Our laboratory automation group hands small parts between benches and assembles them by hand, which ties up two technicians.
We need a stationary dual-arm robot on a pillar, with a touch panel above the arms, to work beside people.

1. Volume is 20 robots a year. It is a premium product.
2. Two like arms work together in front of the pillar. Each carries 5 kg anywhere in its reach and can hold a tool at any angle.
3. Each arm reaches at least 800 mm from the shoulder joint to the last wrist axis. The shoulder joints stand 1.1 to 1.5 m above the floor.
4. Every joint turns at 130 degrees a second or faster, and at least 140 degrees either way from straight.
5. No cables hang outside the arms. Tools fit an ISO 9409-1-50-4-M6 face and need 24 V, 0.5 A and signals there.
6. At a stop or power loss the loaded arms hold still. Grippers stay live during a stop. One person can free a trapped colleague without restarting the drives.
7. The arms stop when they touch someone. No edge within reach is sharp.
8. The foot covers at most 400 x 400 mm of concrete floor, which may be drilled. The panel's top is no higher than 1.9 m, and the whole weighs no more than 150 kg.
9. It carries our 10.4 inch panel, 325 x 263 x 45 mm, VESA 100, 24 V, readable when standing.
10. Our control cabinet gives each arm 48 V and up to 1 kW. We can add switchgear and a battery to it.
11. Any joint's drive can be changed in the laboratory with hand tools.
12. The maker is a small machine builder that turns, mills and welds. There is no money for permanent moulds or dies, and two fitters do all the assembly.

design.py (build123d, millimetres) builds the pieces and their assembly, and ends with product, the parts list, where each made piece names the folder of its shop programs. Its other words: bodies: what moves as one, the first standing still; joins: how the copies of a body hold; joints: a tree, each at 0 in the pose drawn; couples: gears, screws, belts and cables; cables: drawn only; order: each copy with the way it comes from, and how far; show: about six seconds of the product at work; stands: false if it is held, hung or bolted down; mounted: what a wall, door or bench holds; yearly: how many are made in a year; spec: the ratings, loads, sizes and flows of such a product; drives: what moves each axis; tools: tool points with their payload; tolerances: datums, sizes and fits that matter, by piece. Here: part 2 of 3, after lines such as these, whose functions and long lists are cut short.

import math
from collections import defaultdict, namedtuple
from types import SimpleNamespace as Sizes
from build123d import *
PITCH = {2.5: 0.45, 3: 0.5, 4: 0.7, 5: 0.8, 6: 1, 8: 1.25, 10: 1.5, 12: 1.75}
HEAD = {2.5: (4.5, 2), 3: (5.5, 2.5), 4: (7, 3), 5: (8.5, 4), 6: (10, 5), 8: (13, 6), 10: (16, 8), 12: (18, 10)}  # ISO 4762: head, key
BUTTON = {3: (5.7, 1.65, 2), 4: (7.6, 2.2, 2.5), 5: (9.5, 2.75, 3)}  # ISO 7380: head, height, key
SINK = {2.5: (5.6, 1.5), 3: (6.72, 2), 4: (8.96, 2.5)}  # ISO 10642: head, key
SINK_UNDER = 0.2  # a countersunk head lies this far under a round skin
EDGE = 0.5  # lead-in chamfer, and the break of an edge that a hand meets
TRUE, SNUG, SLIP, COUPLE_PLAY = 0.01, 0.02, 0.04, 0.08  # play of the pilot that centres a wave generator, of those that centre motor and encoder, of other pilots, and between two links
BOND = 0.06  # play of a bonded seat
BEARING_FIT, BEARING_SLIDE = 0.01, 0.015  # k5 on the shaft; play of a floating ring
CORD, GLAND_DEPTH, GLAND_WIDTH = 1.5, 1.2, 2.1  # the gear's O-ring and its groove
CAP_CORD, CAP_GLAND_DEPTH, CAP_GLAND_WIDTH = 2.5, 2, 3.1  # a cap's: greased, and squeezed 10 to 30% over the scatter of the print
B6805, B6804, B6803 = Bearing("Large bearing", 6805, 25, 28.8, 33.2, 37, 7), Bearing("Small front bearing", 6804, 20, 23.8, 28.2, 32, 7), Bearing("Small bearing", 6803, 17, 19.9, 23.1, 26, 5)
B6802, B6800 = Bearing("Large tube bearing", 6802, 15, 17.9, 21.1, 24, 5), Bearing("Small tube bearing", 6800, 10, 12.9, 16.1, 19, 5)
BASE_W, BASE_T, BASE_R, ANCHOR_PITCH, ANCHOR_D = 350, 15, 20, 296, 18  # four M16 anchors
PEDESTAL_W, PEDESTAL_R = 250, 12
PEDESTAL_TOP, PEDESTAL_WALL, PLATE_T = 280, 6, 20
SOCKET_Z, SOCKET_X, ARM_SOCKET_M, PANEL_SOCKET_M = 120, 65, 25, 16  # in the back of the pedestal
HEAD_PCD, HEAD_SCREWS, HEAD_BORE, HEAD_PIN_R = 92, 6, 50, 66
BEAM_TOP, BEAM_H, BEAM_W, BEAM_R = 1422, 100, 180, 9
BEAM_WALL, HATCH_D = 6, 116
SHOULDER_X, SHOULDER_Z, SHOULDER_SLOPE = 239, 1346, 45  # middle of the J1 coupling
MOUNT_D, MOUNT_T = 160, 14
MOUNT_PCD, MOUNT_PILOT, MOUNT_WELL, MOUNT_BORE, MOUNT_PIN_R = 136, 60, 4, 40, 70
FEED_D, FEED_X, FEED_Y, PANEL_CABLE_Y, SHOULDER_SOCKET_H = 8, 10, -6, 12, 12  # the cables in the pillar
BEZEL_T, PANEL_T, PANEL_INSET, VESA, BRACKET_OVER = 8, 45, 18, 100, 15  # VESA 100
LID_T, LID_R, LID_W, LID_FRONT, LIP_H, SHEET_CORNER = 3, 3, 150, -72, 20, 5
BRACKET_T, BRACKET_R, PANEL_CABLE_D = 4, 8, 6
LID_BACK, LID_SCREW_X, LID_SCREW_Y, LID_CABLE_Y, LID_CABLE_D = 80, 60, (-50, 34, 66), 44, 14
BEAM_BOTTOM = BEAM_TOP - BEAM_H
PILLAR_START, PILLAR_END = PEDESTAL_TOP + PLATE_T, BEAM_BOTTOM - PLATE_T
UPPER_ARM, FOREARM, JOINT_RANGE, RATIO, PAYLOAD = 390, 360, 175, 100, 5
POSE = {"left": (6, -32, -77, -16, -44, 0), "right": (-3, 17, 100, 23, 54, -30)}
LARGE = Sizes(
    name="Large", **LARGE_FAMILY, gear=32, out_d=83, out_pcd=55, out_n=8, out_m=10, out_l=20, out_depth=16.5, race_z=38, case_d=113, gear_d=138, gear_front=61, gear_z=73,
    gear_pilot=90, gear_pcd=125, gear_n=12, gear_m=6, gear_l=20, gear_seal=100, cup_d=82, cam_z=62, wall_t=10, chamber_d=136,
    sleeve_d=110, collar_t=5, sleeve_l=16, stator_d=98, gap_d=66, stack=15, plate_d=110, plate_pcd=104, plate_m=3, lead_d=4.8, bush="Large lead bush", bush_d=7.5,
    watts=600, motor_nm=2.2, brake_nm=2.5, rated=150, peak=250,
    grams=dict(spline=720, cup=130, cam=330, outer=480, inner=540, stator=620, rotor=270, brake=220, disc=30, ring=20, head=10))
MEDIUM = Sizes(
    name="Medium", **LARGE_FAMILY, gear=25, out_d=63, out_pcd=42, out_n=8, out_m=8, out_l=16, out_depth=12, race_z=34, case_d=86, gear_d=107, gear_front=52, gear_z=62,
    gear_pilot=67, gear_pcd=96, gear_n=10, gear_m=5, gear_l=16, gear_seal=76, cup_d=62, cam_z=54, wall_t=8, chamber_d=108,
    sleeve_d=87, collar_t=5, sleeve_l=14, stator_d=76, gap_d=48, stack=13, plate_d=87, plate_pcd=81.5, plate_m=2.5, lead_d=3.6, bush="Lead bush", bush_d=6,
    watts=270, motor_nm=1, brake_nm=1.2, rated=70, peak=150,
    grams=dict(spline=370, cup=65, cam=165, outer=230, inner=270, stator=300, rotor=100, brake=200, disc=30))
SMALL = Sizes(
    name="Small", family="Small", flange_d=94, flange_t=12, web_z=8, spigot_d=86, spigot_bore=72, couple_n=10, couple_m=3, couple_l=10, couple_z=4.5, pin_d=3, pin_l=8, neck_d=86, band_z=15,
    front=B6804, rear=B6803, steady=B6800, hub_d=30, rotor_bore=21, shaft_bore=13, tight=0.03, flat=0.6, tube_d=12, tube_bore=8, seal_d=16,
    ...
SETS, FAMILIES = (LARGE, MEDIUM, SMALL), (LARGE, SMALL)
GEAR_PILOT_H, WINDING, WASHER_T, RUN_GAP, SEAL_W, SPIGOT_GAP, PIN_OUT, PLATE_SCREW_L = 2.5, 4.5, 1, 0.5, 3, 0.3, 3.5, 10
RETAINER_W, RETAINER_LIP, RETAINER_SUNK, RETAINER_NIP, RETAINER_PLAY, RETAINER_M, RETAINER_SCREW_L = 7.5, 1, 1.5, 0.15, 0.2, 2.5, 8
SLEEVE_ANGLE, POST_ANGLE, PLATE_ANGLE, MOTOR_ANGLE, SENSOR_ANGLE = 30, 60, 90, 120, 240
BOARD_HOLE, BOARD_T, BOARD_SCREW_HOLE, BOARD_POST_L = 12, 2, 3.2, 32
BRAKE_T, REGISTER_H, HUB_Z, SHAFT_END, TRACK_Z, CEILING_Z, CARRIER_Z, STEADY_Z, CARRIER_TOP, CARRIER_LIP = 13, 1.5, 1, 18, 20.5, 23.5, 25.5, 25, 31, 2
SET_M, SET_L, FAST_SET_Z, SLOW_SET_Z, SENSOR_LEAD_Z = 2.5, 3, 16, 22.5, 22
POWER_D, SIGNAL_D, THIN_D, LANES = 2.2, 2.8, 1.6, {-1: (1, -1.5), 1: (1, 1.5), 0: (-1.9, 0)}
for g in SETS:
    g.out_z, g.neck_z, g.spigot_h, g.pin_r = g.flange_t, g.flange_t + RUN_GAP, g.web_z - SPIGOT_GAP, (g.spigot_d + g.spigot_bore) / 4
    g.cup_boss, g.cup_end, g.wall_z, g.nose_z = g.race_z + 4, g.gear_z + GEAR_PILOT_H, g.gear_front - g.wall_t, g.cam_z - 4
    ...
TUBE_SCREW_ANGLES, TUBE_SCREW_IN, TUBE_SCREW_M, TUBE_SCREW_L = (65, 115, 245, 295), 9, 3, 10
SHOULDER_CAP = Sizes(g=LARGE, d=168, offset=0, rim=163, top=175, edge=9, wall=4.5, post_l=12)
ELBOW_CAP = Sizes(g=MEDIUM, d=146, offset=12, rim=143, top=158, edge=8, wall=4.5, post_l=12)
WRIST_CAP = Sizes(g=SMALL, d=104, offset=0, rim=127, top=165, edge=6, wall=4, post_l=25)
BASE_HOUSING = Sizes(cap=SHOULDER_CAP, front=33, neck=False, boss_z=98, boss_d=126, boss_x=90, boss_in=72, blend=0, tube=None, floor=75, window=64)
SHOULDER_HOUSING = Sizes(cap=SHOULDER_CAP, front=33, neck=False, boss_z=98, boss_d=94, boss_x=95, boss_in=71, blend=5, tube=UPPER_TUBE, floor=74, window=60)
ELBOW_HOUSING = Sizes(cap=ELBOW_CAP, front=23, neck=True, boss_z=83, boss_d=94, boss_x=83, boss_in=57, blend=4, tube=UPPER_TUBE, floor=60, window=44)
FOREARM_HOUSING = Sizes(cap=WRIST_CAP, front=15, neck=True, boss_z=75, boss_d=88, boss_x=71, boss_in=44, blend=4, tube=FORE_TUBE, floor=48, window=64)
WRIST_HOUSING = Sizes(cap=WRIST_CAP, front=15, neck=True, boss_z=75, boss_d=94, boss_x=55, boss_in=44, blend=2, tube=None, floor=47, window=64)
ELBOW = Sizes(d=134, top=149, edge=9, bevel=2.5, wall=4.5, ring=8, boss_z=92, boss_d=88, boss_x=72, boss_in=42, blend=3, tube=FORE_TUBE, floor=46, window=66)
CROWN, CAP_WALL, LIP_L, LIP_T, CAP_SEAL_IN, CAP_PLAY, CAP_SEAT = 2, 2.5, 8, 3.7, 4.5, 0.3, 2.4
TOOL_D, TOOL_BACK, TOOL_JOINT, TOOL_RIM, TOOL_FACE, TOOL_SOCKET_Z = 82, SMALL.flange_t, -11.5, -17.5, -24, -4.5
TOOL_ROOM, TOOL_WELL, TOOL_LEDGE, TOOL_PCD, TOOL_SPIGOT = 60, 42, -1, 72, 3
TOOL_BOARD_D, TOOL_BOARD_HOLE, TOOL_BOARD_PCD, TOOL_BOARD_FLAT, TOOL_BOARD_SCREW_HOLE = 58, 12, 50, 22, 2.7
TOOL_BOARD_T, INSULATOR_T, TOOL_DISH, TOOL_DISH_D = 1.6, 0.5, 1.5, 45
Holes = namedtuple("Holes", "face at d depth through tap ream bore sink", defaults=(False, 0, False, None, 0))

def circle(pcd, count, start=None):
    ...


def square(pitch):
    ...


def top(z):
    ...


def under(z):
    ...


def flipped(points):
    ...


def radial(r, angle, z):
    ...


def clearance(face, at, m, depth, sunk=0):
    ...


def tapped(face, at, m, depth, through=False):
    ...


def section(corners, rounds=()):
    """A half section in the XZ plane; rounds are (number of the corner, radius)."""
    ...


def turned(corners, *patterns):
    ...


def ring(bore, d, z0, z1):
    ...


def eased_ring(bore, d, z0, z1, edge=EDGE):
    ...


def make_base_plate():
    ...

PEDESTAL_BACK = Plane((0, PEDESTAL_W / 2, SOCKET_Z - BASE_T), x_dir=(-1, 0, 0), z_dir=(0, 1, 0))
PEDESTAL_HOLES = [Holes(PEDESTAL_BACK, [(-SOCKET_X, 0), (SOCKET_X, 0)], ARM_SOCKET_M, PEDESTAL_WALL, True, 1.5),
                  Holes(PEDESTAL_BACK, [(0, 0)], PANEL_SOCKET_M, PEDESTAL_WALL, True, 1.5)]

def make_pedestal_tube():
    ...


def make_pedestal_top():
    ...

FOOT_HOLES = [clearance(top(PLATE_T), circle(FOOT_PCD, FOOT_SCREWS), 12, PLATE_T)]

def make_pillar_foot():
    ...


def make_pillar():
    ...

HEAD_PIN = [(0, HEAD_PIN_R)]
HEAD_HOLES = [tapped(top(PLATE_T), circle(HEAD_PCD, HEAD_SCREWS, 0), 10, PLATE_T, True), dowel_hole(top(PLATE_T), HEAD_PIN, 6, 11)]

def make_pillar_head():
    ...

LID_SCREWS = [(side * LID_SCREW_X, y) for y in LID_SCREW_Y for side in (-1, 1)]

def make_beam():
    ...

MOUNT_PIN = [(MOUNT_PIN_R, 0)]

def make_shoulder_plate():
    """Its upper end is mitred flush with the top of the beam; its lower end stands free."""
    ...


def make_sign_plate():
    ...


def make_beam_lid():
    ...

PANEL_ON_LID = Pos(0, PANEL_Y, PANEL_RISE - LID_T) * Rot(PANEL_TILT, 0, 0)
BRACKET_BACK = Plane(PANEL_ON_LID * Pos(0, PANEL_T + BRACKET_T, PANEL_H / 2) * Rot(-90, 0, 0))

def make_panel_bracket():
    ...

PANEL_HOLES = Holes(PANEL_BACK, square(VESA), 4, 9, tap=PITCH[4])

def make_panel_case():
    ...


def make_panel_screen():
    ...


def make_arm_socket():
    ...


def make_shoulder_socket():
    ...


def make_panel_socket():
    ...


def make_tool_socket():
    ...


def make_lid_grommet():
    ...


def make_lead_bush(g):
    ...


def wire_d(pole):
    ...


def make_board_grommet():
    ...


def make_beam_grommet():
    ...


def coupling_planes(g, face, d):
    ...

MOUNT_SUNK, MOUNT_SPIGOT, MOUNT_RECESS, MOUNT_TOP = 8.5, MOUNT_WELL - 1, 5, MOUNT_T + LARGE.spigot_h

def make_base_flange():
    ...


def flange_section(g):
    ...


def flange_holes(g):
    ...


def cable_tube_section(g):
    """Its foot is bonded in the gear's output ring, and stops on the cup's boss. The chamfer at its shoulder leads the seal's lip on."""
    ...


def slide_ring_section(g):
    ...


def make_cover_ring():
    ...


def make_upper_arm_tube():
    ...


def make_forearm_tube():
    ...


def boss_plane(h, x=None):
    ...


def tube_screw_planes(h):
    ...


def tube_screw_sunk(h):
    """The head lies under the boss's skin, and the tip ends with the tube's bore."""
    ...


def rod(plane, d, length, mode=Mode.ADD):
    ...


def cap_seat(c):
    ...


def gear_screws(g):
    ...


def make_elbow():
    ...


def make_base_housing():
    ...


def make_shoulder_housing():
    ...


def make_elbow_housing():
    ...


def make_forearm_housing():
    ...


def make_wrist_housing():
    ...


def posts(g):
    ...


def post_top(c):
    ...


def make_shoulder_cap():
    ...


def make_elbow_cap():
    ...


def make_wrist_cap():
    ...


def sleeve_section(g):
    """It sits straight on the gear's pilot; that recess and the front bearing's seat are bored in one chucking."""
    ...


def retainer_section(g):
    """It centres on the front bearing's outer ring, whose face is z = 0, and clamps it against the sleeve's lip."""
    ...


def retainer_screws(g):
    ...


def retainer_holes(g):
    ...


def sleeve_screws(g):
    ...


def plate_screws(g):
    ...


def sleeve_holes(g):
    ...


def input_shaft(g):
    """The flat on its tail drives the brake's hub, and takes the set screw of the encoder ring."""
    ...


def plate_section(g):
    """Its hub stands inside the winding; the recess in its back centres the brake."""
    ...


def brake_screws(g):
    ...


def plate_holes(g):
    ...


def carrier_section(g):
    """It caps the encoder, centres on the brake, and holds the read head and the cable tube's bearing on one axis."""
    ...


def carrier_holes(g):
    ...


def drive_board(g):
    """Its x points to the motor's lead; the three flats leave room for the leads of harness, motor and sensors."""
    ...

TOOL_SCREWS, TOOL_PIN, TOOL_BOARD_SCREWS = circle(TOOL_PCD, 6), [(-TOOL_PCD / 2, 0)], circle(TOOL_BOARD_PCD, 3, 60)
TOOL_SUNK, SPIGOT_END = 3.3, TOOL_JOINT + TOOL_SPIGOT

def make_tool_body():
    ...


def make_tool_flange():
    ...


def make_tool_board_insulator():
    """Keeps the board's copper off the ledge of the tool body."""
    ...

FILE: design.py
def make_tool_board():
    with BuildPart() as board:
        with BuildSketch():
            Circle(TOOL_BOARD_D / 2)
            with Locations((TOOL_BOARD_FLAT + TOOL_BOARD_D / 2, 0)):
                Rectangle(TOOL_BOARD_D, TOOL_BOARD_D, mode=Mode.SUBTRACT)
            Circle(TOOL_BOARD_HOLE / 2, mode=Mode.SUBTRACT)
            with Locations(*TOOL_BOARD_SCREWS):
                Circle(TOOL_BOARD_SCREW_HOLE / 2, mode=Mode.SUBTRACT)
        extrude(amount=TOOL_BOARD_T)
    return board.part


# ---------------------------------------------------------------- the pieces of the three drive sets
def make_large_output_flange():
    return turned(flange_section(LARGE), *flange_holes(LARGE))


def make_medium_output_flange():
    return turned(flange_section(MEDIUM), *flange_holes(MEDIUM))


def make_small_output_flange():
    return turned(flange_section(SMALL), *flange_holes(SMALL))


def make_large_cable_tube():
    return turned(cable_tube_section(LARGE))


def make_medium_cable_tube():
    return turned(cable_tube_section(MEDIUM))


def make_small_cable_tube():
    return turned(cable_tube_section(SMALL))


def make_large_slide_ring():
    return turned(slide_ring_section(LARGE))


def make_small_slide_ring():
    return turned(slide_ring_section(SMALL))


def make_large_motor_sleeve():
    return turned(sleeve_section(LARGE), *sleeve_holes(LARGE))


def make_medium_motor_sleeve():
    return turned(sleeve_section(MEDIUM), *sleeve_holes(MEDIUM))


def make_small_motor_sleeve():
    return turned(sleeve_section(SMALL), *sleeve_holes(SMALL))


def make_large_bearing_retainer():
    return turned(retainer_section(LARGE), retainer_holes(LARGE))


def make_small_bearing_retainer():
    return turned(retainer_section(SMALL), retainer_holes(SMALL))


def make_large_input_shaft():
    return input_shaft(LARGE)


def make_medium_input_shaft():
    return input_shaft(MEDIUM)


def make_small_input_shaft():
    return input_shaft(SMALL)


def make_large_rear_plate():
    return turned(plate_section(LARGE), *plate_holes(LARGE))


def make_medium_rear_plate():
    return turned(plate_section(MEDIUM), *plate_holes(MEDIUM))


def make_small_rear_plate():
    return turned(plate_section(SMALL), *plate_holes(SMALL))


def make_large_encoder_carrier():
    return turned(carrier_section(LARGE), *carrier_holes(LARGE))


def make_small_encoder_carrier():
    return turned(carrier_section(SMALL), *carrier_holes(SMALL))


def make_large_drive_board():
    return drive_board(LARGE)


def make_small_drive_board():
    return drive_board(SMALL)


# ---------------------------------------------------------------- bought units
# The gears have the length, flange, pilots and bolt circles of the usual size 32, 25 and 17 cup units; their bores and the flange's threads are ordered so
# The light series has its toothed ring in an aluminium case. Teeth, the output's seal, windings, magnets and brake springs lie inside plain rings
def spline_holes(g):
    return tapped(top(g.gear_z), gear_screws(g) + sleeve_screws(g), g.gear_m, g.gear_z - g.gear_front, True)


def make_circular_spline(g):
    groove, teeth, pilot, case = g.gear_seal + CORD, g.cup_d + 0.4, g.gear_pilot - TRUE, g.case_d - COUPLE_PLAY
    return turned([(g.cup_d + 5, g.race_z), (case, g.race_z), (case, g.gear_front), (g.gear_d, g.gear_front, EDGE), (g.gear_d, g.gear_z, EDGE),
                   (groove + GLAND_WIDTH, g.gear_z), (groove + GLAND_WIDTH, g.gear_z - GLAND_DEPTH), (groove - GLAND_WIDTH, g.gear_z - GLAND_DEPTH), (groove - GLAND_WIDTH, g.gear_z),
                   (pilot, g.gear_z), (pilot, g.cup_end, EDGE), (teeth, g.cup_end), (teeth, g.cam_z), (g.cup_d + 5, g.cam_z)], spline_holes(g))


def make_flexspline(g):
    bore, boss = g.steady.bore, g.out_pcd - 6
    return turned([(bore, g.race_z), (boss, g.race_z), (boss, g.race_z + 1), (g.cup_d, g.race_z + 1, 1), (g.cup_d, g.cup_end), (g.cup_d - 1.2, g.cup_end),
                   (g.cup_d - 1.2, g.race_z + 1.8, 0.6), (boss, g.race_z + 1.8), (boss, g.cup_boss), (bore, g.cup_boss, 0.2)])


def make_wave_generator(g):
    """Its hub holds the front bearing against the shaft's shoulder. Drawn round and without its ball race"""
    rim, hub = g.cup_d - 1.4, g.front.inner - 0.4
    return turned([(g.nose_d, g.nose_z), (g.nose_d + 8, g.nose_z), (g.nose_d + 8, g.cam_z + 2), (rim - 12, g.cam_z + 2), (rim - 12, g.cam_z), (rim, g.cam_z, EDGE), (rim, g.cup_end, EDGE),
                   (hub, g.cup_end), (hub, g.front_bearing), (g.nose_d, g.front_bearing, 0.3)])


def roller_z(g):
    return (g.out_z + 3 + g.race_z) / 2


def roller_track(g, d, way):
    middle = roller_z(g)
    return [(d, middle - 2.5), (d + 5 * way, middle), (d, middle + 2.5)]


def make_roller_outer_ring(g):
    bore, case = g.out_d + 0.2, g.case_d - COUPLE_PLAY
    return turned([(bore, g.out_z + 3), (case, g.out_z + 3, EDGE), (case, g.race_z), (bore, g.race_z), *roller_track(g, bore + 0.2, 1)[::-1]])


def roller_holes(g):
    return Holes(under(g.out_z), circle(g.out_pcd, g.out_n), g.out_m, g.out_depth, tap=PITCH[g.out_m])


def make_roller_inner_ring(g):
    """Its rollers are one ridge"""
    d = g.out_d - SLIP
    return turned([(g.steady.bore, g.out_z), (d, g.out_z, EDGE), *roller_track(g, d, 1), (d, g.race_z), (g.steady.bore, g.race_z)], roller_holes(g)._replace(tap=0))


def make_stator(g):
    z0, z1, d, coil, bore = g.stack_z, g.stack_end, g.stator_d - BOND, g.stator_d - 6, g.gap_d + 2
    return turned([(bore, z0 - WINDING, 1), (coil, z0 - WINDING, 1), (coil, z0), (d, z0, 0.3), (d, z1, 0.3), (coil, z1), (coil, z1 + WINDING, 1), (bore, z1 + WINDING, 1), (bore, z1), (g.gap_d, z1), (g.gap_d, z0), (bore, z0)])


def make_rotor(g):
    return turned(eased_ring(g.rotor_bore, g.gap_d - 1, g.stack_z, g.stack_end, 0.3))


def ball_track(b, d):
    return [(d, b.w / 2 - 1), (d - 1.2, b.w / 2), (d, b.w / 2 + 1)]


def make_bearing_inner_ring(b):
    corners = eased_ring(b.bore, b.inner, 0, b.w, 0.3)
    return turned([*corners[:2], *ball_track(b, b.inner), *corners[2:]])


def make_bearing_outer_ring(b):
    """Its balls and seals are one ridge"""
    seal, bore, d, w = b.inner + 0.1, b.outer, b.d, b.w
    return turned([(d, 0, 0.3), (d, w, 0.3), (bore, w), (bore, w - 0.3), (seal, w - 0.3), *ball_track(b, seal)[::-1], (seal, 0.3), (bore, 0.3), (bore, 0)])


def make_wave_washer(g):
    """It clings in its bore and presses on the outer ring. Drawn as a flat ring of its fitted height"""
    return turned(ring(g.rear.outer, g.rear.d + 0.04, -0.2, WASHER_T))


def make_shaft_seal(g):
    """It turns in the nose of the input shaft, and its lip, on the cable tube, keeps the grease in the gear."""
    d, heel, lip = g.seal_d + 0.1, g.tube_d + 0.6, g.tube_d - 0.2
    return turned([(d - 1.4, 0), (d, 0), (d, SEAL_W, 0.3), (heel, SEAL_W), (lip, 0.8), (lip, 0.4), (lip + 1.2, 0.4), (heel + 1.2, SEAL_W - 0.8), (d - 1.4, SEAL_W - 0.8)])


def make_brake_magnet(g):
    bore, d = g.tail_d + 7, g.brake_d - SNUG
    return turned([(bore, 0), (d, 0, 0.3), (d, BRAKE_T, 0.3), (bore, BRAKE_T), (bore, 11.5), (g.disc_d + 1, 11.5), (g.disc_d + 1, 9), (bore, 9)], clearance(top(BRAKE_T), brake_screws(g), 3, BRAKE_T))


def make_brake_disc(g):
    """Its hub slides onto the shaft's flat by hand, and the encoder ring keeps it there."""
    hub = g.tail_d + 5
    with BuildPart() as disc:
        revolve(section([(0, HUB_Z), (hub, HUB_Z), (hub, 9.1), (g.disc_d, 9.1), (g.disc_d, 11.4), (hub, 11.4), (hub, BRAKE_T + 1), (0, BRAKE_T + 1)]), Axis.Z)
        with BuildSketch():
            Circle(g.tail_d / 2)
            with Locations((g.flat_x + SNUG, 0)):
                Rectangle(g.tail_d, g.tail_d, align=(Align.MIN, Align.CENTER), mode=Mode.SUBTRACT)
        extrude(amount=SHAFT_END, mode=Mode.SUBTRACT)
    return disc.part


def fast_set_hole(g):
    return tapped(radial(g.disc_d / 2, 0, FAST_SET_Z), [(0, 0)], SET_M, (g.disc_d - g.tail_d) / 2, True)


def slow_set_hole(g):
    return tapped(radial(g.slow_hub / 2, 0, SLOW_SET_Z), [(0, 0)], SET_M, SET_L, True)


def make_motor_encoder_ring(g):
    z = BRAKE_T + 1
    return turned([(g.tail_d, z), (g.disc_d, z), (g.disc_d, TRACK_Z), (g.track_d + 2, TRACK_Z), (g.track_d + 2, SHAFT_END), (g.tail_d, SHAFT_END)], fast_set_hole(g))


def make_output_encoder_ring(g):
    z, bore, end = SHAFT_END + RUN_GAP, g.steady.bore, STEADY_Z - RUN_GAP
    return turned([(bore, z), (g.track_d, z), (g.track_d, TRACK_Z), (g.slow_hub, TRACK_Z), (g.slow_hub, end), (bore, end)], slow_set_hole(g))


def make_encoder_head(g):
    return turned(ring(g.slow_hub + 2, g.disc_d + 2 - SLIP, TRACK_Z + RUN_GAP, CEILING_Z))


POST_STUD, POST_DEPTH = 5, 7


def make_post(length):
    with BuildPart() as post:
        with BuildSketch():
            RegularPolygon(5.5 / 2, 6, major_radius=False)
        extrude(amount=length)
        rod(top(0), 3, POST_STUD)
        rod(top(length), 3, POST_DEPTH, Mode.SUBTRACT)
    return post.part


def make_o_ring(bore, cord):
    with BuildPart() as seal:
        Torus((bore + cord) / 2, cord / 2)
    return seal.part


def make_dowel(d, length):
    return turned([(0, 0), (d, 0, d / 10), (d, length, d / 10), (0, length)])


def make_screw(standard, m, length):
    shank = [(0, -length), (m, -length, min(0.12 * m, 0.6))]
    with BuildPart() as screw:
        if standard == "ISO4762":
            (d, key), high = HEAD[m], m
            revolve(section([*shank, (m, 0), (d, 0), (d, high, m / 10), (0, high)]), Axis.Z)
        elif standard == "ISO7380":
            d, high, key = BUTTON[m]
            revolve(section([*shank, (m, 0), (d, 0), (d, 0.15 * high), (0.88 * d, 0.45 * high), (0.5 * d, high), (0, high)]), Axis.Z)
        elif standard == "ISO4026":
            high, key = 0, m / 2
            revolve(section([*shank, (m, 0), (0, 0)]), Axis.Z)
        else:
            (d, key), high = SINK[m], 0
            revolve(section([*shank, (m, (m - d) / 2), (d, 0), (0, 0)]), Axis.Z)
        with BuildSketch(top(high)):
            RegularPolygon(key / 2, 6, major_radius=False)
        extrude(amount=-0.45 * m, mode=Mode.SUBTRACT)
    return screw.part


# ---------------------------------------------------------------- where every copy stands, and how it gets there
PLACES, BODIES, PIECES = defaultdict(list), {"stand": []}, {}
JOINS, JOINTS, COUPLES, DRIVES, TOOLS, CABLES, ORDER = [], [], [], [], [], [], []
FLIP, HOME = Rot(180, 0, 0), Location()


def xyz(vector):
    return [round(v, 4) for v in vector]


def spot(frame, *point):
    return xyz((frame * Pos(*point)).position)


def heading(frame, *way):
    return xyz(((frame * Pos(*way)).position - frame.position).normalized())


def one(name, place, body):
    PLACES[name].append(place)
    BODIES.setdefault(body, []).append(f"{name}-{len(PLACES[name])}")
    return BODIES[body][-1]


def several(name, frame, points, z, body):
    return [one(name, frame * Pos(x, y, z), body) for x, y in points]


def put(what, frame=None, travel=40, way=(0, 0, 1)):
    step = {"put": [what] if isinstance(what, str) else what}
    return step if frame is None else {**step, "from": heading(frame, *way), "travel": travel}


def join(how, first, *others):
    JOINS.extend([other, first, how] for other in others)


def build_stand():
    base = one("Base plate", HOME, "stand")
    tube = one("Pedestal tube", Pos(0, 0, BASE_T), "stand")
    plate = one("Pedestal top", Pos(0, 0, PEDESTAL_TOP - PLATE_T), "stand")
    back = Pos(0, 0, BASE_T) * PEDESTAL_BACK.location
    sockets = several("Arm socket", back, PEDESTAL_HOLES[0].at, 0, "stand") + [one("Panel socket", back, "stand")]
    foot, pillar = one("Pillar foot", Pos(0, 0, PEDESTAL_TOP), "stand"), one("Pillar", Pos(0, 0, PILLAR_START), "stand")
    head = one("Pillar head", Pos(0, 0, PILLAR_END), "stand")
    pin = one("Stand dowel", Pos(*HEAD_PIN[0], BEAM_BOTTOM - 10), "stand")
    beam = one("Beam", Pos(0, 0, BEAM_TOP - BEAM_H / 2), "stand")
    shoulders = {side: one("Shoulder plate", frame * Pos(0, 0, -MOUNT_T), "stand") for side, frame in SHOULDERS.items()}
    outlets = {side: one("Shoulder socket", frame * Pos(0, 0, -MOUNT_T - MOUNT_WELL), "stand") for side, frame in SHOULDERS.items()}
    grommet = one("Beam grommet", Pos(0, 0, BEAM_BOTTOM + BEAM_WALL), "stand")
    sign = one("Sign plate", Pos(0, -BEAM_W / 2, BEAM_TOP - BEAM_H / 2) * Rot(90, 0, 0), "stand")
    lid, bracket = one("Beam lid", Pos(0, 0, BEAM_TOP), "stand"), one("Panel bracket", ON_LID, "stand")
    front = several("Lid screw", ON_LID, LID_SCREWS[:2], 0, "stand")
    rear = several("Bracket screw", ON_LID, LID_SCREWS[2:], BRACKET_T, "stand")
    panel = [one(name, ON_LID * PANEL_ON_LID, "stand") for name in ("Panel case", "Panel screen")]
    vesa = ON_LID * BRACKET_BACK.location
    join("weld", tube, base, plate)  # MAG fillet and corner seams, the outer ones ground flush; drawn without beads
    join("weld", pillar, foot, head)
    join("weld", beam, *shoulders.values())
    join("press", head, pin)
    join("press", beam, grommet)  # rubber, pushed in by hand
    join("glue", beam, sign)  # double-sided tape, drawn without thickness
    join("glue", *panel)  # the panel's maker beds the screen on tape
    ORDER.extend([
        put(base), put(tube, HOME), put(plate, HOME), put(sockets, back),
        {"group": "pillar", "steps": [put(pillar), put(foot, FLIP), put(head, HOME)]}, put("@pillar", HOME),
        put(several("Foot screw", HOME, FOOT_HOLES[0].at, PEDESTAL_TOP + PLATE_T, "stand"), HOME), put(pin, HOME),
        {"group": "beam", "steps": [put(beam), *(put(shoulders[side], SHOULDERS[side]) for side in shoulders)]}, put("@beam", HOME),
        put(several("Beam screw", HOME, HEAD_HOLES[0].at, BEAM_BOTTOM + BEAM_WALL, "stand"), HOME, 130),
        put(grommet, HOME, 130), *(put(outlets[side], SHOULDERS[side], 20) for side in outlets),
        put(sign, HOME, way=(0, -1, 0)), put(lid, HOME), put(front, HOME, 20), put(bracket, HOME), put(rear, HOME, 20),
        put(one("Lid grommet", Pos(0, LID_CABLE_Y, BEAM_TOP), "stand"), HOME, 20),
        put(panel, vesa, 15, (0, 0, -1)), put(several("Panel screw", vesa, square(VESA), 0, "stand"), vesa, 20)])


def arm_frames(side):
    """For each axis the frame of its housing and that of its output, both with z toward the cap."""
    q = POSE[side]
    housings, outputs = [SHOULDERS[side] * Rot(0, 0, q[0])], [SHOULDERS[side]]
    outputs.append(housings[0] * boss_plane(BASE_HOUSING).location)
    housings.append(outputs[1] * Rot(0, 0, 180 + q[1]))
    housings.append(housings[1] * Pos(UPPER_ARM, 0, SHOULDER_HOUSING.boss_z - ELBOW_HOUSING.boss_z) * Rot(0, 0, 180))
    outputs.append(housings[2] * Rot(0, 0, 180 - q[2]))
    housings.append(outputs[2] * Pos(FOREARM, 0, -ELBOW.boss_z - FOREARM_HOUSING.boss_z) * Rot(0, 0, 180))
    for k in (3, 4):
        outputs.append(housings[k] * Rot(0, 0, 180 - q[k]))
        housings.append(outputs[k] * boss_plane(WRIST_HOUSING).location.inverse())
    outputs.append(housings[5] * Rot(0, 0, 180 - q[5]))
    return housings, outputs


def group(name, steps):
    return {"group": name, "steps": steps}


def bearing(b, place, inner, outer):
    return [one(f"{b.name} inner ring", place, inner), one(f"{b.name} outer ring", place, outer)]


def build_gear(g, at, out, link, driven):
    """The gear unit with its cable tube, whose bond cures once the bearing at its far end is in place."""
    n = g.name
    spline, outer = one(f"{n} circular spline", at, link), one(f"{n} crossed roller outer ring", at, link)
    cup, inner = one(f"{n} flexspline", out, driven), one(f"{n} crossed roller inner ring", out, driven)
    tube, seal = one(f"{n} cable tube", out, driven), one(f"{n} gear O-ring", at * Pos(0, 0, g.gear_z - GLAND_DEPTH / 2), link)
    join("glue", inner, tube)
    return Sizes(steps=[put([spline, outer, cup, inner]), put(tube, out, 80), put(seal, at, 100)], spline=spline, cup=cup, tube=tube)


def build_motor(name, g, at, link, rotor):
    """The motor as it is built on the bench. Front bearing, wave generator and seal are pressed while the shaft stands on its tail, so no force passes through balls."""
    n = g.name
    sleeve, stator, plate = (one(f"{n} {piece}", at, link) for piece in ("motor sleeve", "stator", "rear plate"))
    shaft, magnets, cam = (one(f"{n} {piece}", at, rotor) for piece in ("input shaft", "rotor", "wave generator"))
    front, rear = bearing(g.front, at * Pos(0, 0, g.front_bearing), rotor, link), bearing(g.rear, at * Pos(0, 0, g.rear_bearing), rotor, link)
    retainer = one(f"{g.family} bearing retainer", at * Pos(0, 0, g.front_bearing), link)
    clamps = several("Retainer screw, thread lock", at * FLIP, retainer_screws(g), RETAINER_LIP - g.front_bearing, link)  # the lock also seals their holes against the gear's grease
    washer = one(f"{g.family} wave washer", at * Pos(0, 0, g.rear_bearing + g.rear.w), link)
    seal = one(f"{g.family} shaft seal", at * Pos(0, 0, g.nose_z), rotor)
    screws = several(f"Plate screw M{g.plate_m}", at, plate_screws(g), g.post_z, link)
    side = at * radial(g.sleeve_d / 2, MOTOR_ANGLE, g.lead_z).location
    lead = one(g.bush, side, link)
    join("glue", sleeve, stator, front[1])  # retaining compound; the front bearing takes the gear's thrust both ways between lip and retainer, the rear one floats
    join("glue", shaft, magnets)
    join("press", shaft, front[0], rear[0], cam, seal)
    join("press", sleeve, lead)  # rubber, pushed in by hand
    join("press", plate, washer)  # it is open at one side and springs outward in the bore
    steps = [put(sleeve), put(stator, at, 50), put(lead, side, 15),
             group(f"{name} shaft", [put(shaft), put(magnets, at, 70), put(rear, at)]), put(f"@{name} shaft", at, 80), put(front, at * FLIP), put(retainer, at * FLIP), put(clamps, at * FLIP),
             group(plate, [put(plate), put(washer, at * FLIP, 15)]), put(f"@{plate}", at), put(screws, at), put(cam, at * FLIP), put(seal, at * FLIP, 10)]
    return Sizes(steps=steps, stator=stator, magnets=magnets, cam=cam)


def build_rear(g, at, out, link, driven, rotor):
    """Brake and encoder. Nothing here is pressed or bonded to a shaft: three screws and two set screws free it all."""
    n, seat, turning = g.family, at * Pos(0, 0, g.brake_z), out * Pos(0, 0, g.brake_z)
    brake = [one(f"{g.name} brake magnet", seat, link), one(f"{g.name} brake disc", seat, rotor)]
    carrier, head = one(f"{n} encoder carrier", seat, link), one(f"{n} encoder read head", seat, link)
    steady = bearing(g.steady, seat * Pos(0, 0, STEADY_Z), driven, link)
    join("glue", carrier, head, steady[1])
    steps = [put(brake, at)]
    for piece, place, body, r, z in (("motor encoder ring", seat, rotor, g.flat_x, FAST_SET_Z), ("output encoder ring", turning, driven, (g.steady.bore - BEARING_SLIDE) / 2, SLOW_SET_Z)):
        side = place * radial(r + SET_L, 0, z).location
        steps += [put(one(f"{n} {piece}", place, body), at, 25), put(one("Encoder set screw, thread lock", side, body), side, 20)]
    return [*steps, group(carrier, [put(carrier), put(steady, at * FLIP, 25), put(head, at * FLIP, 20)]), put(f"@{carrier}", at, 25),
            put(several("Brake screw", seat, brake_screws(g), CARRIER_Z, link), at), put(several("Board post", at, posts(g), g.post_z, link), at)]


def build_joint(name, h, casting, at, out, link, driven, flange):
    """Gear, motor, brake and encoder are one drive, built and tested on the bench; it goes into its housing whole, and flange and board follow."""
    g, rotor = h.cap.g, f"{name} rotor"
    gear, motor = build_gear(g, at, out, link, driven), build_motor(name, g, at, link, rotor)
    drive = [*gear.steps, group(f"{name} motor", motor.steps), put(f"@{name} motor", at, g.tube_end - g.nose_z + 10),
             put(several(f"{g.name} sleeve screw, thread lock", at, sleeve_screws(g), g.gear_z + g.collar_t, link), at, 60), *build_rear(g, at, out, link, driven, rotor)]
    steps = [group(f"{name} drive", drive), put(f"@{name} drive", at, h.cap.rim),
             put(several(f"{g.name} gear screw, thread lock", at * FLIP, flipped(gear_screws(g)), -g.wall_z, link), at * FLIP, 60)]
    if not h.neck:
        cover = one("Cover ring", at, link)
        join("glue", casting, cover)  # a sealant that parts by hand
        steps.append(put(cover, at * FLIP, 25))
    if flange != "Tool body":
        steps.append(put(one(f"{g.family} slide ring", at, link), at * FLIP, 20))
    flange, lanes = one(flange, out, driven), at * Rot(0, 0, PLUGS[g.family].inner_power[0])
    grip = one(f"{g.family} tube grommet", lanes * Pos(0, 0, g.out_z) * FLIP, driven)
    board, relief = one(f"{g.family} drive board", at * Pos(0, 0, g.board_z) * Rot(0, 0, MOTOR_ANGLE), link), one("Board grommet", lanes * Pos(0, 0, g.board_z), link)
    join("press", gear.tube, grip)  # both are rubber, pushed in by hand
    join("press", board, relief)
    steps += [put(flange, out * FLIP), put(several(f"{g.name} output screw, thread lock", out * FLIP, circle(g.out_pcd, g.out_n), -g.web_z, driven), out * FLIP), put(grip, out * FLIP),
              put(board, at), put(relief, at), put(several(f"Cap post {h.cap.post_l}", at, posts(g), g.board_z + BOARD_T, link), at)]
    JOINTS.append({"name": rotor, "type": "hinge", "on": link, "moves": rotor, "at": spot(at, 0, 0, g.stack_z), "axis": heading(at, 0, 0, -1)})
    COUPLES.append({"follows": rotor, "drive": name, "ratio": -RATIO, "between": [motor.cam, gear.cup if h.neck else gear.spline], "unit": True})
    DRIVES.append({"joint": name, "by": [motor.stator, motor.magnets], "rated": g.rated, "peak": g.peak, "speed": g.speed, "brake": True})
    lay_leads(g, at, link)
    return Sizes(steps=steps, flange=flange)


def build_cap(c, name, at, link):
    """The wires are threaded and plugged before the caps go on; the order leaves them out"""
    barrel = at * Pos(-c.offset, 0, 0)
    lid, seal = one(f"{name} cap", barrel, link), one(f"{name} cap O-ring", barrel * Pos(0, 0, c.rim - CAP_SEAL_IN), link)
    return [group(lid, [put(lid), put(seal, at * FLIP, 10)]), put(f"@{lid}", at, 45), put(several("Cap screw", at, posts(c.g), post_top(c) + CAP_SEAT, link), at, 20)]


def build_coupling(g, out, driven, mate):
    """The step that sets the dowel in the spigot, and those that drive the radial screws."""
    pin = one(f"{g.family} coupling dowel", out * Pos(g.pin_r, 0, g.spigot_h + PIN_OUT - g.pin_l), driven)
    join("press", mate, pin)
    heads = [out * side.location for side in coupling_planes(g, Plane.XY, g.flange_d - 2 * SINK_UNDER)]
    return Sizes(dowel=put(pin, out, 20), screws=[put(one(f"{g.family} coupling screw, thread lock", head, driven), head, 15) for head in heads])


def build_tube(name, first, second, at, far, link, ends):
    """A tube, bonded and screwed into the boss of one casting, and the next casting onto it."""
    frame = at * boss_plane(first, first.floor).location
    tube = one(name, frame, link)
    join("glue", tube, *ends)
    screws = [[put(one("Tube screw", place * face.location * Pos(0, 0, -tube_screw_sunk(h)), link), place * face.location, 15) for face in tube_screw_planes(h)] for h, place in ((first, at), (second, far))]
    return [put(ends[0]), put(tube, frame), *screws[0], put(ends[1], frame), *screws[1]]


def build_tool(out, link, body):
    face, ledge = out * FLIP, out * Pos(0, 0, TOOL_LEDGE) * FLIP
    flange = one("Tool flange", out, link)
    side = out * radial(TOOL_D / 2, 0, TOOL_SOCKET_Z).location
    pin = one("Small coupling dowel", out * Pos(*TOOL_PIN[0], TOOL_JOINT - PIN_OUT), link)
    join("press", body, pin)
    TOOLS.append({"on": flange, "at": spot(out, 0, 0, TOOL_FACE), "payload_kg": PAYLOAD})
    return [put(pin, face, 20), put(one("Tool board insulator", ledge, link), face), put(one("Tool board", ledge * Pos(0, 0, INSULATOR_T), link), face),
            put(several("Tool board screw", ledge, TOOL_BOARD_SCREWS, INSULATOR_T + TOOL_BOARD_T, link), face),
            put(one("Tool socket", side, link), side, 15), put(flange, face), put(several("Tool flange screw", face, TOOL_SCREWS, -TOOL_RIM - TOOL_SUNK, link), face)]


AXES = (("base", BASE_HOUSING, "Base housing", "Shoulder"), ("shoulder", SHOULDER_HOUSING, "Shoulder housing", "Shoulder"), ("elbow", ELBOW_HOUSING, "Elbow housing", "Elbow"),
        ("wrist 1", FOREARM_HOUSING, "Forearm housing", "Wrist"), ("wrist 2", WRIST_HOUSING, "Wrist housing", "Wrist"), ("tool roll", WRIST_HOUSING, "Wrist housing", "Wrist"))


def build_arm(side):
    """Five links are finished on the bench and coupled; the arm then goes onto its base flange whole."""
    frames, outputs = arm_frames(side)
    links = ["stand", *(f"{side} {name}" for name in ("shoulder link", "upper arm", "forearm", "first wrist link", "second wrist link", "tool end"))]
    holders, drivens = [links[k] for k in (1, 2, 2, 3, 4, 5)], [links[k] for k in (0, 1, 3, 4, 5, 6)]
    housings = [one(axis[2], at, link) for axis, at, link in zip(AXES, frames, holders)]
    plate = outputs[0] * Pos(0, 0, -MOUNT_T)
    mount, pin = one("Base flange", plate, "stand"), one("Stand dowel", plate * Pos(*MOUNT_PIN[0], -8), "stand")
    elbow = one("Elbow", outputs[2] * FLIP, links[3])
    join("press", f"Shoulder plate-{len(PLACES['Base flange'])}", pin)
    mates = [mount, housings[0], elbow, housings[4], housings[5]]
    joints, couplings, caps = [], [], []
    for k, (axis, h, _, cap_name) in enumerate(AXES):
        name, g, at, out, angle = f"{side} {axis}", h.cap.g, frames[k], outputs[k], POSE[side][k]
        # The range is the arm's own. The controller also has to keep each arm off itself, the stand and the panel: beside the pillar it stops J1 at 160 degrees
        JOINTS.append({"name": name, "type": "hinge", "on": links[k], "moves": links[k + 1], "at": spot(at, 0, 0, roller_z(g)), "axis": heading(at, 0, 0, 1 if k < 2 else -1),
                       "range": [-JOINT_RANGE - angle, JOINT_RANGE - angle]})
        joints.append(build_joint(name, h, housings[k], at, out, holders[k], drivens[k], f"{g.name} output flange" if k < len(mates) else "Tool body"))
        caps += build_cap(h.cap, cap_name, at, holders[k])
        if k < len(mates):
            couplings.append(build_coupling(g, out, drivens[k], mates[k]))
    upper = build_tube("Upper arm tube", SHOULDER_HOUSING, ELBOW_HOUSING, frames[1], frames[2], links[2], housings[1:3])
    fore = build_tube("Forearm tube", ELBOW, FOREARM_HOUSING, outputs[2] * FLIP, frames[3], links[3], (elbow, housings[3]))
    benches = [[put(housings[0]), couplings[1].dowel, *joints[0].steps], [*upper, *joints[1].steps, *joints[2].steps], [*fore, couplings[2].dowel, *joints[3].steps],
               [put(housings[4]), couplings[3].dowel, *joints[4].steps], [put(housings[5]), couplings[4].dowel, *joints[5].steps, *build_tool(outputs[5], links[6], joints[5].flange)]]
    steps = benches[0]
    for k in range(1, len(benches)):
        steps += [group(f"{links[k + 1]} unit", benches[k]), put(f"@{links[k + 1]} unit", outputs[k] if k < 2 else outputs[k] * FLIP, 25), *couplings[k].screws]
    ORDER.extend([put(pin, plate), put(mount, plate), put(several("Base screw", plate, circle(MOUNT_PCD, 4), MOUNT_T - MOUNT_SUNK, "stand"), plate), couplings[0].dowel,
                  group(f"{side} arm", steps + caps), put(f"@{side} arm", plate, 25), *couplings[0].screws])
    lay_harness(side, frames, outputs, holders)

# ---------------------------------------------------------------- wiring
# A lead of several cores is drawn as one, and without its plug
# Sockets on the drive boards: (angle, radius, offset sideways) of the mouth of one that lies, or of the middle of one that stands.
# Under the low caps of J1 to J3 they all lie; in the narrow wrist those of harness and motor stand.
PLUGS = {"Large": Sizes(standing=False, inner_power=(35, 25, 0), inner_signal=(-60, 27, 0), outer_power=(0, 37.5, -2), outer_signal=(0, 36.5, -18),
                        motor=(MOTOR_ANGLE, 45.5, 0), brake=(SENSOR_ANGLE, 44.5, -10), encoder=(SENSOR_ANGLE, 44.5, 7), drop=51),
         "Small": Sizes(standing=True, inner_power=(0, 17, 0), inner_signal=(45, 19, 0), outer_power=(0, 27.5, 0), outer_signal=(0, 25, 14),
                        motor=(MOTOR_ANGLE, 29.5, 0), brake=(SENSOR_ANGLE, 34.5, -10), encoder=(SENSOR_ANGLE, 34.5, 7), drop=42.3)}
ENTRY_H, MOUTH_H, PLUG_TOP, PLUG_L, POLE_PITCH = BOARD_T + 2.6, BOARD_T + 8, BOARD_T + 16, 5, 5
TOOL_PLUG, TOOL_LEAD = (180, 12, 0), (0, 20.5, 0)
SHOULDER_PLUG_Z, LOOP_Z = SHOULDER_SOCKET_H / 2 - MOUNT_T - MOUNT_WELL, -MOUNT_RECESS / 2
WIRES = (("red FEP", -1), ("black FEP", 1), ("blue FEP", 0))  # +48 V for the motors, its return, and the signal lead
Z = Vector(0, 0, 1)


def via(body, frame, point, way):
    return [body, spot(frame, *point), heading(frame, *way)]


def run(body, frame, points):
    return [via(body, frame, *point) for point in points]


def backward(points):
    return [[body, point, [-v for v in way]] for body, point, way in points[::-1]]


def bend_r(d):
    return 3 * d + 0.4


def in_plan(angle, r, side=0):
    return Vector(r, side).rotate(Axis.Z, angle)


def pole_at(plug, pole):
    return in_plan(plug[0], plug[1], plug[2] + pole * POLE_PITCH / 2)


def lane(g, pole):
    """Where a wire lies in a cable tube and its two grommets."""
    return in_plan(PLUGS[g.family].inner_power[0], *LANES[pole])


def arch(start, end, z):
    """Up at start, over in a half circle, and down at end."""
    across = end - start
    return [(start + Z * z, Z), ((start + end) / 2 + Z * (z + across.length / 2), across), (end + Z * z, -Z)]


def service_loop(pole):
    """From the shoulder socket round the base flange's recess, under the heads of J1's output screws. It pays out while the arm is held off its spigot and plugged in."""
    start, r = lane(LARGE, pole), LOOP_Z - SHOULDER_PLUG_Z
    ways = [start.normalized().rotate(Axis.Z, 90 * k) for k in range(4)]
    centre = start + (ways[0] + ways[1]) * r + Z * LOOP_Z
    return [(start + Z * SHOULDER_PLUG_Z, Z), *((centre + way.cross(Z) * r, way) for way in ways), (start + Z * (LOOP_Z + r), Z)]


def through_joint(g, at, link, driven, pole):
    """From the output flange to the board's inner socket. The wire twists only in the tube, between the two grommets that grip it."""
    plugs, r = PLUGS[g.family], bend_r(wire_d(pole))
    plug, start, free = plugs.inner_power if pole else plugs.inner_signal, lane(g, pole), g.board_z + BOARD_T + 1.5
    end, way = pole_at(plug, pole), in_plan(plug[0], 1)
    if plugs.standing:
        loop = [*arch(start, end, g.board_z + PLUG_TOP), (end + Z * (g.board_z + MOUTH_H), -Z)]
    else:
        toward = (end - start).normalized()
        loop = [(start + Z * free, Z), (start + toward * r + Z * (free + r), toward), (end + Z * (g.board_z + ENTRY_H), way)]
    return [*run(driven, at, [(start + Z * z, Z) for z in (g.web_z, g.out_z + 8)]), *run(link, at, [(start + Z * (g.tube_end - 5), Z), *loop])]


def to_boss(h, at, link, pole):
    """From the board's outer socket down beside the motor and into the boss. Where it lies, it faces away from the inner one, so its poles change sides."""
    g, plugs, r = h.cap.g, PLUGS[h.cap.g.family], bend_r(wire_d(pole))
    start, z = pole_at(plugs.outer_power if pole else plugs.outer_signal, pole if plugs.standing else -pole), g.board_z + ENTRY_H
    x, y = max(plugs.drop, g.plate_d / 2 + 1.8), start.Y if pole else math.copysign(7.5, start.Y)
    if plugs.standing:
        loop = [(start + Z * (g.board_z + MOUTH_H), Z), *arch(start, Vector(x, y), g.board_z + PLUG_TOP), ((x, y, g.board_z), -Z)]
    else:
        loop = [(start + Z * z, (1, 0, 0)), ((plugs.drop - r, start.Y, z), (1, 0, 0)), ((plugs.drop, start.Y, z - r), -Z)]
    return run(link, at, [*loop, ((x, y, h.boss_z + r), -Z), ((x + r, y, h.boss_z), (1, 0, 0))])


def lay_harness(side, frames, outputs, holders):
    s, sets = -1 if side == "left" else 1, [axis[1].cap.g for axis in AXES]
    drivens = ["stand", holders[0], *holders[3:], f"{side} tool end"]
    CABLES.append({"d": FEED_D, "finish": "grey PVC", "through": [
        *run("stand", HOME, [((s * SOCKET_X, PEDESTAL_W / 2 - 10, SOCKET_Z), (0, -1, 0)), *(((s * FEED_X, FEED_Y, z), Z) for z in (PEDESTAL_TOP, PILLAR_END, BEAM_BOTTOM + 12)),
                             ((s * 90, 0, BEAM_TOP - 28), (s, 0, 0))]), via("stand", outputs[0], (0, 0, -MOUNT_T - MOUNT_WELL - 10), Z)]})
    for finish, pole in WIRES:
        inner = [through_joint(*joint, pole) for joint in zip(sets, frames, holders, drivens)]
        outer = [to_boss(axis[1], at, link, pole) for axis, at, link in zip(AXES, frames, holders)]
        feed = run("stand", frames[0], service_loop(pole))
        x, y, _ = spot(outputs[2].inverse() * frames[2], *lane(MEDIUM, pole))
        knee = run(drivens[2], outputs[2], [((x, y, 30 - ELBOW.boss_z), -Z), ((30, y, x - ELBOW.boss_z), (1, 0, 0))])
        runs = [feed + inner[0], outer[0] + inner[1], outer[1] + backward(outer[2]), backward(inner[2]) + knee + backward(outer[3]), backward(inner[3]) + backward(outer[4]), backward(inner[4]) + backward(outer[5])]
        if not pole:
            runs.append(backward(inner[5]) + [via(drivens[5], outputs[5] * Rot(0, 0, TOOL_PLUG[0]), (TOOL_PLUG[1], 0, TOOL_SOCKET_Z - 1), (1, 0, 0))])
        CABLES.extend({"d": wire_d(pole), "finish": finish, "through": points} for points in runs)
    CABLES.append({"d": 2.5, "finish": "grey PVC", "through": [via(drivens[5], outputs[5], (r, 0, TOOL_SOCKET_Z), (1, 0, 0)) for r in (TOOL_LEAD[1], TOOL_D / 2 - 9)]})


def lay_leads(g, at, link):
    """Motor, brake and encoder leads, round the edge of the board into their sockets."""
    plugs, z = PLUGS[g.family], g.board_z + ENTRY_H
    for plug, d, finish, root, level in ((plugs.motor, g.lead_d, "yellow FEP", (g.stator_d / 2 - 3, 0), g.lead_z), (plugs.brake, THIN_D, "brown PVC", (g.brake_d / 2 - 1, -6), g.brake_z + 5),
                                         (plugs.encoder, THIN_D, "grey PVC", (g.disc_d / 2 + 1, 0), g.brake_z + SENSOR_LEAD_Z)):
        (angle, mouth, side), r, is_motor = plug, bend_r(d), level < g.brake_z
        if is_motor and plugs.standing:
            x, end = g.plate_d / 2 + 2, Vector(mouth, 0)
            beside = Vector(plugs.drop - 3, 2 * r - 2)
            loop = [(beside + Z * g.board_z, Z), *arch(beside, end, g.board_z + PLUG_TOP), (end + Z * (g.board_z + MOUTH_H), -Z)]
        else:
            x = max(mouth + r + PLUG_L * is_motor, g.sleeve_d / 2 + r if is_motor else 0)
            loop = [((x, side, z - r), Z)] * (z - level > 3 * r) + [((mouth, side, z), (-1, 0, 0))]
        y = root[1] if z - level > 3 * r else side
        points = [((*root, level), (1, 0, 0)), ((max(x - r, root[0] + 1), y, level), (1, 0, 0)), ((x, y, level + r), Z), *loop]
        CABLES.append({"d": d, "finish": finish, "through": run(link, at * Rot(0, 0, angle), points)})


def lay_stand_cables():
    panel = ON_LID * PANEL_ON_LID
    CABLES.append({"d": PANEL_CABLE_D, "finish": "black PVC", "through": [
        *run("stand", HOME, [((0, PEDESTAL_W / 2 - 10, SOCKET_Z), (0, -1, 0)), *(((0, PANEL_CABLE_Y, z), Z) for z in (PEDESTAL_TOP, PILLAR_END, BEAM_BOTTOM + 12)),
                             ((0, LID_CABLE_Y, BEAM_TOP - 10), Z), ((0, LID_CABLE_Y, BEAM_TOP + 15), Z), ((50, LID_CABLE_Y + 10, BEAM_TOP + 80), (1, 0, 0.4))]),
        via("stand", panel, (100, PANEL_T, 80), (0, -1, 0))]})


ON_LID = Pos(0, 0, BEAM_TOP + LID_T)
SHOULDERS = {side: Rot(0, 0, turn) * Pos(-SHOULDER_X, 0, SHOULDER_Z) * Rot(0, -90 - SHOULDER_SLOPE, 0) for side, turn in (("left", 0), ("right", 180))}
build_stand()
lay_stand_cables()
for arm in SHOULDERS:
    build_arm(arm)

# ---------------------------------------------------------------- parts list
ORANGE, GREY, CREAM, BLACK, BRIGHT = "#e0500f paint", "#a5a28a paint", "#d9d3bd paint", "#1b1c1e paint", "aluminium"
STEEL, HIGH_STEEL, SHAFT_STEEL, ALLOY, CASTING = "mild steel S235", "structural steel S355", "alloy steel 42CrMo4", "aluminium 6061-T6", "aluminium A356"
# Every screw and post in the arms, and the beam and base screws, go in with medium thread lock.
SCREWS = {"Foot screw": ("ISO4762", 12, 40), "Beam screw": ("ISO4762", 10, 25), "Base screw": ("ISO4762", 8, 20), "Lid screw": ("ISO7380", 5, 8), "Bracket screw": ("ISO7380", 5, 12),
          "Panel screw": ("ISO7380", 4, 10), "Tube screw": ("ISO10642", TUBE_SCREW_M, TUBE_SCREW_L), "Brake screw": ("ISO4762", 3, 30), "Cap screw": ("ISO7380", 3, 8), "Tool board screw": ("ISO4762", 2.5, 6), "Tool flange screw": ("ISO4762", 3, 8),
          "Encoder set screw, thread lock": ("ISO4026", SET_M, SET_L), "Retainer screw, thread lock": ("ISO10642", RETAINER_M, RETAINER_SCREW_L)}


def made(material, finish, *names):
    PIECES.update({name: {"folder": name.lower().replace(" ", "_"), "material": material, "finish": finish} for name in names})


def bought(name, what, material, finish, grams, **more):
    PIECES[name] = {"bought": what, "material": material, "finish": finish, "grams": grams, **more}


def threads(h):
    return [{"male": False, "d": h.d, "pitch": h.tap, "from": spot(h.face.location, x, y, 0), "to": spot(h.face.location, x, y, -h.depth)} for x, y in h.at]


def stud(d, pitch, length):
    return [{"male": True, "d": d, "pitch": pitch, "from": [0, 0, 0], "to": [0, 0, -length]}]


def seal_bore(c):
    return cap_seat(c) - 2 * CAP_CORD


def list_post(name, length):
    bought(name, f"hexagon standoff M3 x {length}, male-female", "brass C360", "nickel", round(0.2 * length, 1), threads=stud(3, PITCH[3], POST_STUD) + threads(tapped(top(length), [(0, 0)], 3, POST_DEPTH)))


made(STEEL, BLACK, "Base plate", "Pedestal tube", "Pedestal top", "Pillar foot")
made(STEEL, GREY, "Pillar", "Pillar head", "Beam", "Shoulder plate")
made(STEEL, CREAM, "Beam lid")
made(HIGH_STEEL, CREAM, "Panel bracket")
made("aluminium 5052-H32", "#123c44 paint", "Sign plate")
made(CASTING, ORANGE, "Base housing", "Shoulder housing", "Elbow housing", "Elbow", "Forearm housing", "Wrist housing")  # heat-treated to T6
made("PA12", ORANGE, "Shoulder cap", "Elbow cap", "Wrist cap")
made(ALLOY, GREY, "Upper arm tube", "Forearm tube")
made(ALLOY, BRIGHT, "Base flange", "Cover ring", "Tool body", "Tool flange")
made("FR4", "green plastic", "Large drive board", "Small drive board", "Tool board")
made("PET", "white plastic", "Tool board insulator")
bought("Panel case", "10.4 inch touch panel 24 V 20 W, VESA 100", ALLOY, "#4b4f52 paint", 2400, threads=threads(PANEL_HOLES))
bought("Panel screen", PIECES["Panel case"]["bought"], "glass", "#18242f plastic", 250)
bought("Arm socket", "panel socket M25, 48 V 30 A power and five signal poles, keyed, with cable clamp", "brass C360", "nickel", 70, threads=stud(ARM_SOCKET_M, 1.5, 10))
bought("Shoulder socket", "low panel socket M25, 48 V 30 A power and five signal poles, keyed, with cable clamp", "brass C360", "nickel", 55, threads=stud(ARM_SOCKET_M, 1.5, 10))
bought("Panel socket", "panel socket M16, 24 V 2 A and Ethernet, keyed", "brass C360", "nickel", 20, threads=stud(PANEL_SOCKET_M, 1.5, 10))
bought("Tool socket", "panel socket M8, 4 poles, 24 V 1 A, keyed", "PA6", "black plastic", 4, threads=stud(8, 1, 9))
bought("Lid grommet", "rubber grommet 14 x 7, bore 6", "rubber EPDM", "black rubber", 1.9)
bought("Board grommet", f"slit rubber grommet {BOARD_HOLE} x {BOARD_T}, strain relief for three wires", "rubber EPDM", "black rubber", 0.9)
bought("Beam grommet", f"slit rubber cable entry {HEAD_BORE}, strain relief for three cables", "rubber EPDM", "black rubber", 18)
list_post("Board post", BOARD_POST_L)
PIECES["Stand dowel"] = {"bought": "ISO2338 6x16"}
for name, c in (("Shoulder", SHOULDER_CAP), ("Elbow", ELBOW_CAP), ("Wrist", WRIST_CAP)):
    list_post(f"Cap post {c.post_l}", c.post_l)
    PIECES[f"{name} cap O-ring"] = {"bought": f"ORING {seal_bore(c):g}x{CAP_CORD}"}
for b in (B6805, B6804, B6803, B6802, B6800):
    PIECES[f"{b.name} inner ring"] = PIECES[f"{b.name} outer ring"] = {"bought": f"BEARING {b.number}"}
# Level and stretched with 5 kg, the arm asks about 125 N m of J2 and 55 of J3, and tilts J1's bearing with 140.
# The gears are rated 178, 87 and 31 N m (peak 433, 204, 70), and size 32 bears a tilt of 313; the drives' ratings are their motors' torque x 100 x 0.7 or less.
# The brakes hold about twice the worst load, and slip under the gears' peak.
for g in SETS:
    n, grams = g.name, g.grams
    made(ALLOY, BRIGHT, *(f"{n} {piece}" for piece in ("output flange", "motor sleeve", "rear plate")))
    made(SHAFT_STEEL, "blackened steel", f"{n} input shaft", f"{n} cable tube")
    gear = f"strain wave reducer, light high-torque cup unit, size {g.gear}, ratio {RATIO}, with crossed roller bearing"
    bought(f"{n} circular spline", gear, "aluminium 7075-T6", "black paint", grams["spline"], threads=threads(spline_holes(g)))
    bought(f"{n} flexspline", gear, SHAFT_STEEL, "steel", grams["cup"])
    bought(f"{n} wave generator", gear, SHAFT_STEEL, "steel", grams["cam"])
    bought(f"{n} crossed roller outer ring", gear, "bearing steel 100Cr6", "steel", grams["outer"])
    bought(f"{n} crossed roller inner ring", gear, "bearing steel 100Cr6", "steel", grams["inner"], threads=threads(roller_holes(g)))
    motor = f"frameless brushless motor {g.stator_d} x {g.stack}, 48 V {g.watts} W {g.motor_nm} N m"
    bought(f"{n} stator", motor, "electrical steel M270-35A", "copper", grams["stator"])
    bought(f"{n} rotor", motor, "steel C45", "nickel", grams["rotor"])
    brake = f"spring-applied brake 48 V 6 W {g.brake_nm} N m"
    bought(f"{n} brake magnet", brake, STEEL, "zinc steel", grams["brake"])
    bought(f"{n} brake disc", brake, STEEL, "blackened steel", grams["disc"])
    bought(g.bush, f"rubber cable bush {g.bush_d} x {max(g.lead_d, MEDIUM.lead_d)}", "silicone", "black rubber", round(0.025 * g.bush_d, 2))
    PIECES[f"{n} gear O-ring"] = {"bought": f"ORING {g.gear_seal}x{CORD}"}
    SCREWS.update({f"{n} output screw, thread lock": ("ISO4762", g.out_m, g.out_l), f"{n} gear screw, thread lock": ("ISO4762", g.gear_m, g.gear_l),
                   f"{n} sleeve screw, thread lock": ("ISO4762", g.gear_m, g.sleeve_l), f"Plate screw M{g.plate_m}": ("ISO4762", g.plate_m, PLATE_SCREW_L)})
for g in FAMILIES:
    n, grams = g.family, g.grams
    made(ALLOY, BRIGHT, f"{n} encoder carrier", f"{n} bearing retainer")
    made("acetal (POM)", "black plastic", f"{n} slide ring")
    encoder = f"dual magnetic absolute encoder {g.disc_d} mm, 19 bit, 3.3 V 0.3 W"
    bought(f"{n} motor encoder ring", encoder, ALLOY, "dark grey paint", grams["ring"], threads=threads(fast_set_hole(g)))
    bought(f"{n} output encoder ring", encoder, ALLOY, "dark grey paint", round(grams["ring"] / 3), threads=threads(slow_set_hole(g)))
    bought(f"{n} encoder read head", encoder, ALLOY, "green paint", grams["head"])
    bought(f"{n} wave washer", f"wave washer for bearing {g.rear.number}, free height 2", "spring steel", "blackened steel", 1, flexible=True)
    bought(f"{n} shaft seal", f"radial shaft seal {g.tube_d} x {g.seal_d} x {SEAL_W}, NBR", "rubber NBR", "black rubber", round(0.05 * g.seal_d, 1))
    bought(f"{n} tube grommet", f"slit rubber plug {g.tube_bore}, strain relief for three wires", "rubber NBR", "black rubber", round(0.006 * g.tube_bore ** 2, 1))
    PIECES[f"{n} coupling dowel"] = {"bought": f"ISO2338 {g.pin_d}x{g.pin_l}"}
    SCREWS[f"{n} coupling screw, thread lock"] = ("ISO10642", g.couple_m, g.couple_l)
PIECES.update({name: {"bought": "{} M{}x{}".format(*size)} for name, size in SCREWS.items()})


def sleeve_tolerances(g):
    """The wave generator sits solid on the shaft, so the front bearing's seat runs true to the recess for the gear's pilot."""
    recess, seat = [g.gear_pilot / 2, 0, g.gear_z + GEAR_PILOT_H / 2], [(g.front.d + SNUG) / 2, 0, g.front_bearing + g.front.w / 2]
    return {"general": "ISO 2768-mK", "datums": [[(g.gear_pilot + g.sleeve_d) / 4, 0, g.gear_z], recess], "features": [{"at": recess, "size": "H6"}, {"at": seat, "size": "H6", "position": 0.025}]}


def copies(name, piece=None):
    piece = make_screw(*SCREWS[name]) if piece is None else piece
    return [place * piece for place in PLACES[name]]


if __name__ == "__main__":
    assembly = Compound(children=[
        *copies("Base plate", make_base_plate()),  # Base plate
        *copies("Pedestal tube", make_pedestal_tube()),  # Pedestal tube
        *copies("Pedestal top", make_pedestal_top()),  # Pedestal top
        *copies("Pillar foot", make_pillar_foot()),  # Pillar foot
        *copies("Pillar", make_pillar()),  # Pillar
        *copies("Pillar head", make_pillar_head()),  # Pillar head
        *copies("Beam", make_beam()),  # Beam
        *copies("Shoulder plate", make_shoulder_plate()),  # Shoulder plate
        *copies("Sign plate", make_sign_plate()),  # Sign plate
        *copies("Beam lid", make_beam_lid()),  # Beam lid
        *copies("Panel bracket", make_panel_bracket()),  # Panel bracket
        *copies("Panel case", make_panel_case()),  # Panel case
        *copies("Panel screen", make_panel_screen()),  # Panel screen
        *copies("Arm socket", make_arm_socket()),  # Arm socket
        *copies("Shoulder socket", make_shoulder_socket()),  # Shoulder socket
        *copies("Panel socket", make_panel_socket()),  # Panel socket
        *copies("Beam grommet", make_beam_grommet()),  # Beam grommet
        *copies("Lid grommet", make_lid_grommet()),  # Lid grommet
        *copies("Base flange", make_base_flange()),  # Base flange
        *copies("Base housing", make_base_housing()),  # Base housing
        *copies("Shoulder housing", make_shoulder_housing()),  # Shoulder housing
        *copies("Elbow housing", make_elbow_housing()),  # Elbow housing
        *copies("Elbow", make_elbow()),  # Elbow
        *copies("Forearm housing", make_forearm_housing()),  # Forearm housing
        *copies("Wrist housing", make_wrist_housing()),  # Wrist housing
        *copies("Upper arm tube", make_upper_arm_tube()),  # Upper arm tube
        *copies("Forearm tube", make_forearm_tube()),  # Forearm tube
        *copies("Cover ring", make_cover_ring()),  # Cover ring
        *copies("Shoulder cap", make_shoulder_cap()),  # Shoulder cap
        *copies("Elbow cap", make_elbow_cap()),  # Elbow cap
        *copies("Wrist cap", make_wrist_cap()),  # Wrist cap
        *copies("Board grommet", make_board_grommet()),  # Board grommet
        *copies("Large lead bush", make_lead_bush(LARGE)),  # Large lead bush
        *copies("Lead bush", make_lead_bush(SMALL)),  # Lead bush
        *copies("Tool body", make_tool_body()),  # Tool body
        *copies("Tool flange", make_tool_flange()),  # Tool flange
        *copies("Tool board", make_tool_board()),  # Tool board
        *copies("Tool board insulator", make_tool_board_insulator()),  # Tool board insulator
        *copies("Tool socket", make_tool_socket()),  # Tool socket
        *copies("Stand dowel", make_dowel(6, 16)),  # Stand dowel
        *copies("Board post", make_post(BOARD_POST_L)),  # Board post
        *copies("Cap post 25", make_post(WRIST_CAP.post_l)),  # Cap post 25
        *copies("Shoulder cap O-ring", make_o_ring(seal_bore(SHOULDER_CAP), CAP_CORD)),  # Shoulder cap O-ring
        *copies("Cap post 12", make_post(ELBOW_CAP.post_l)),  # Cap post 12
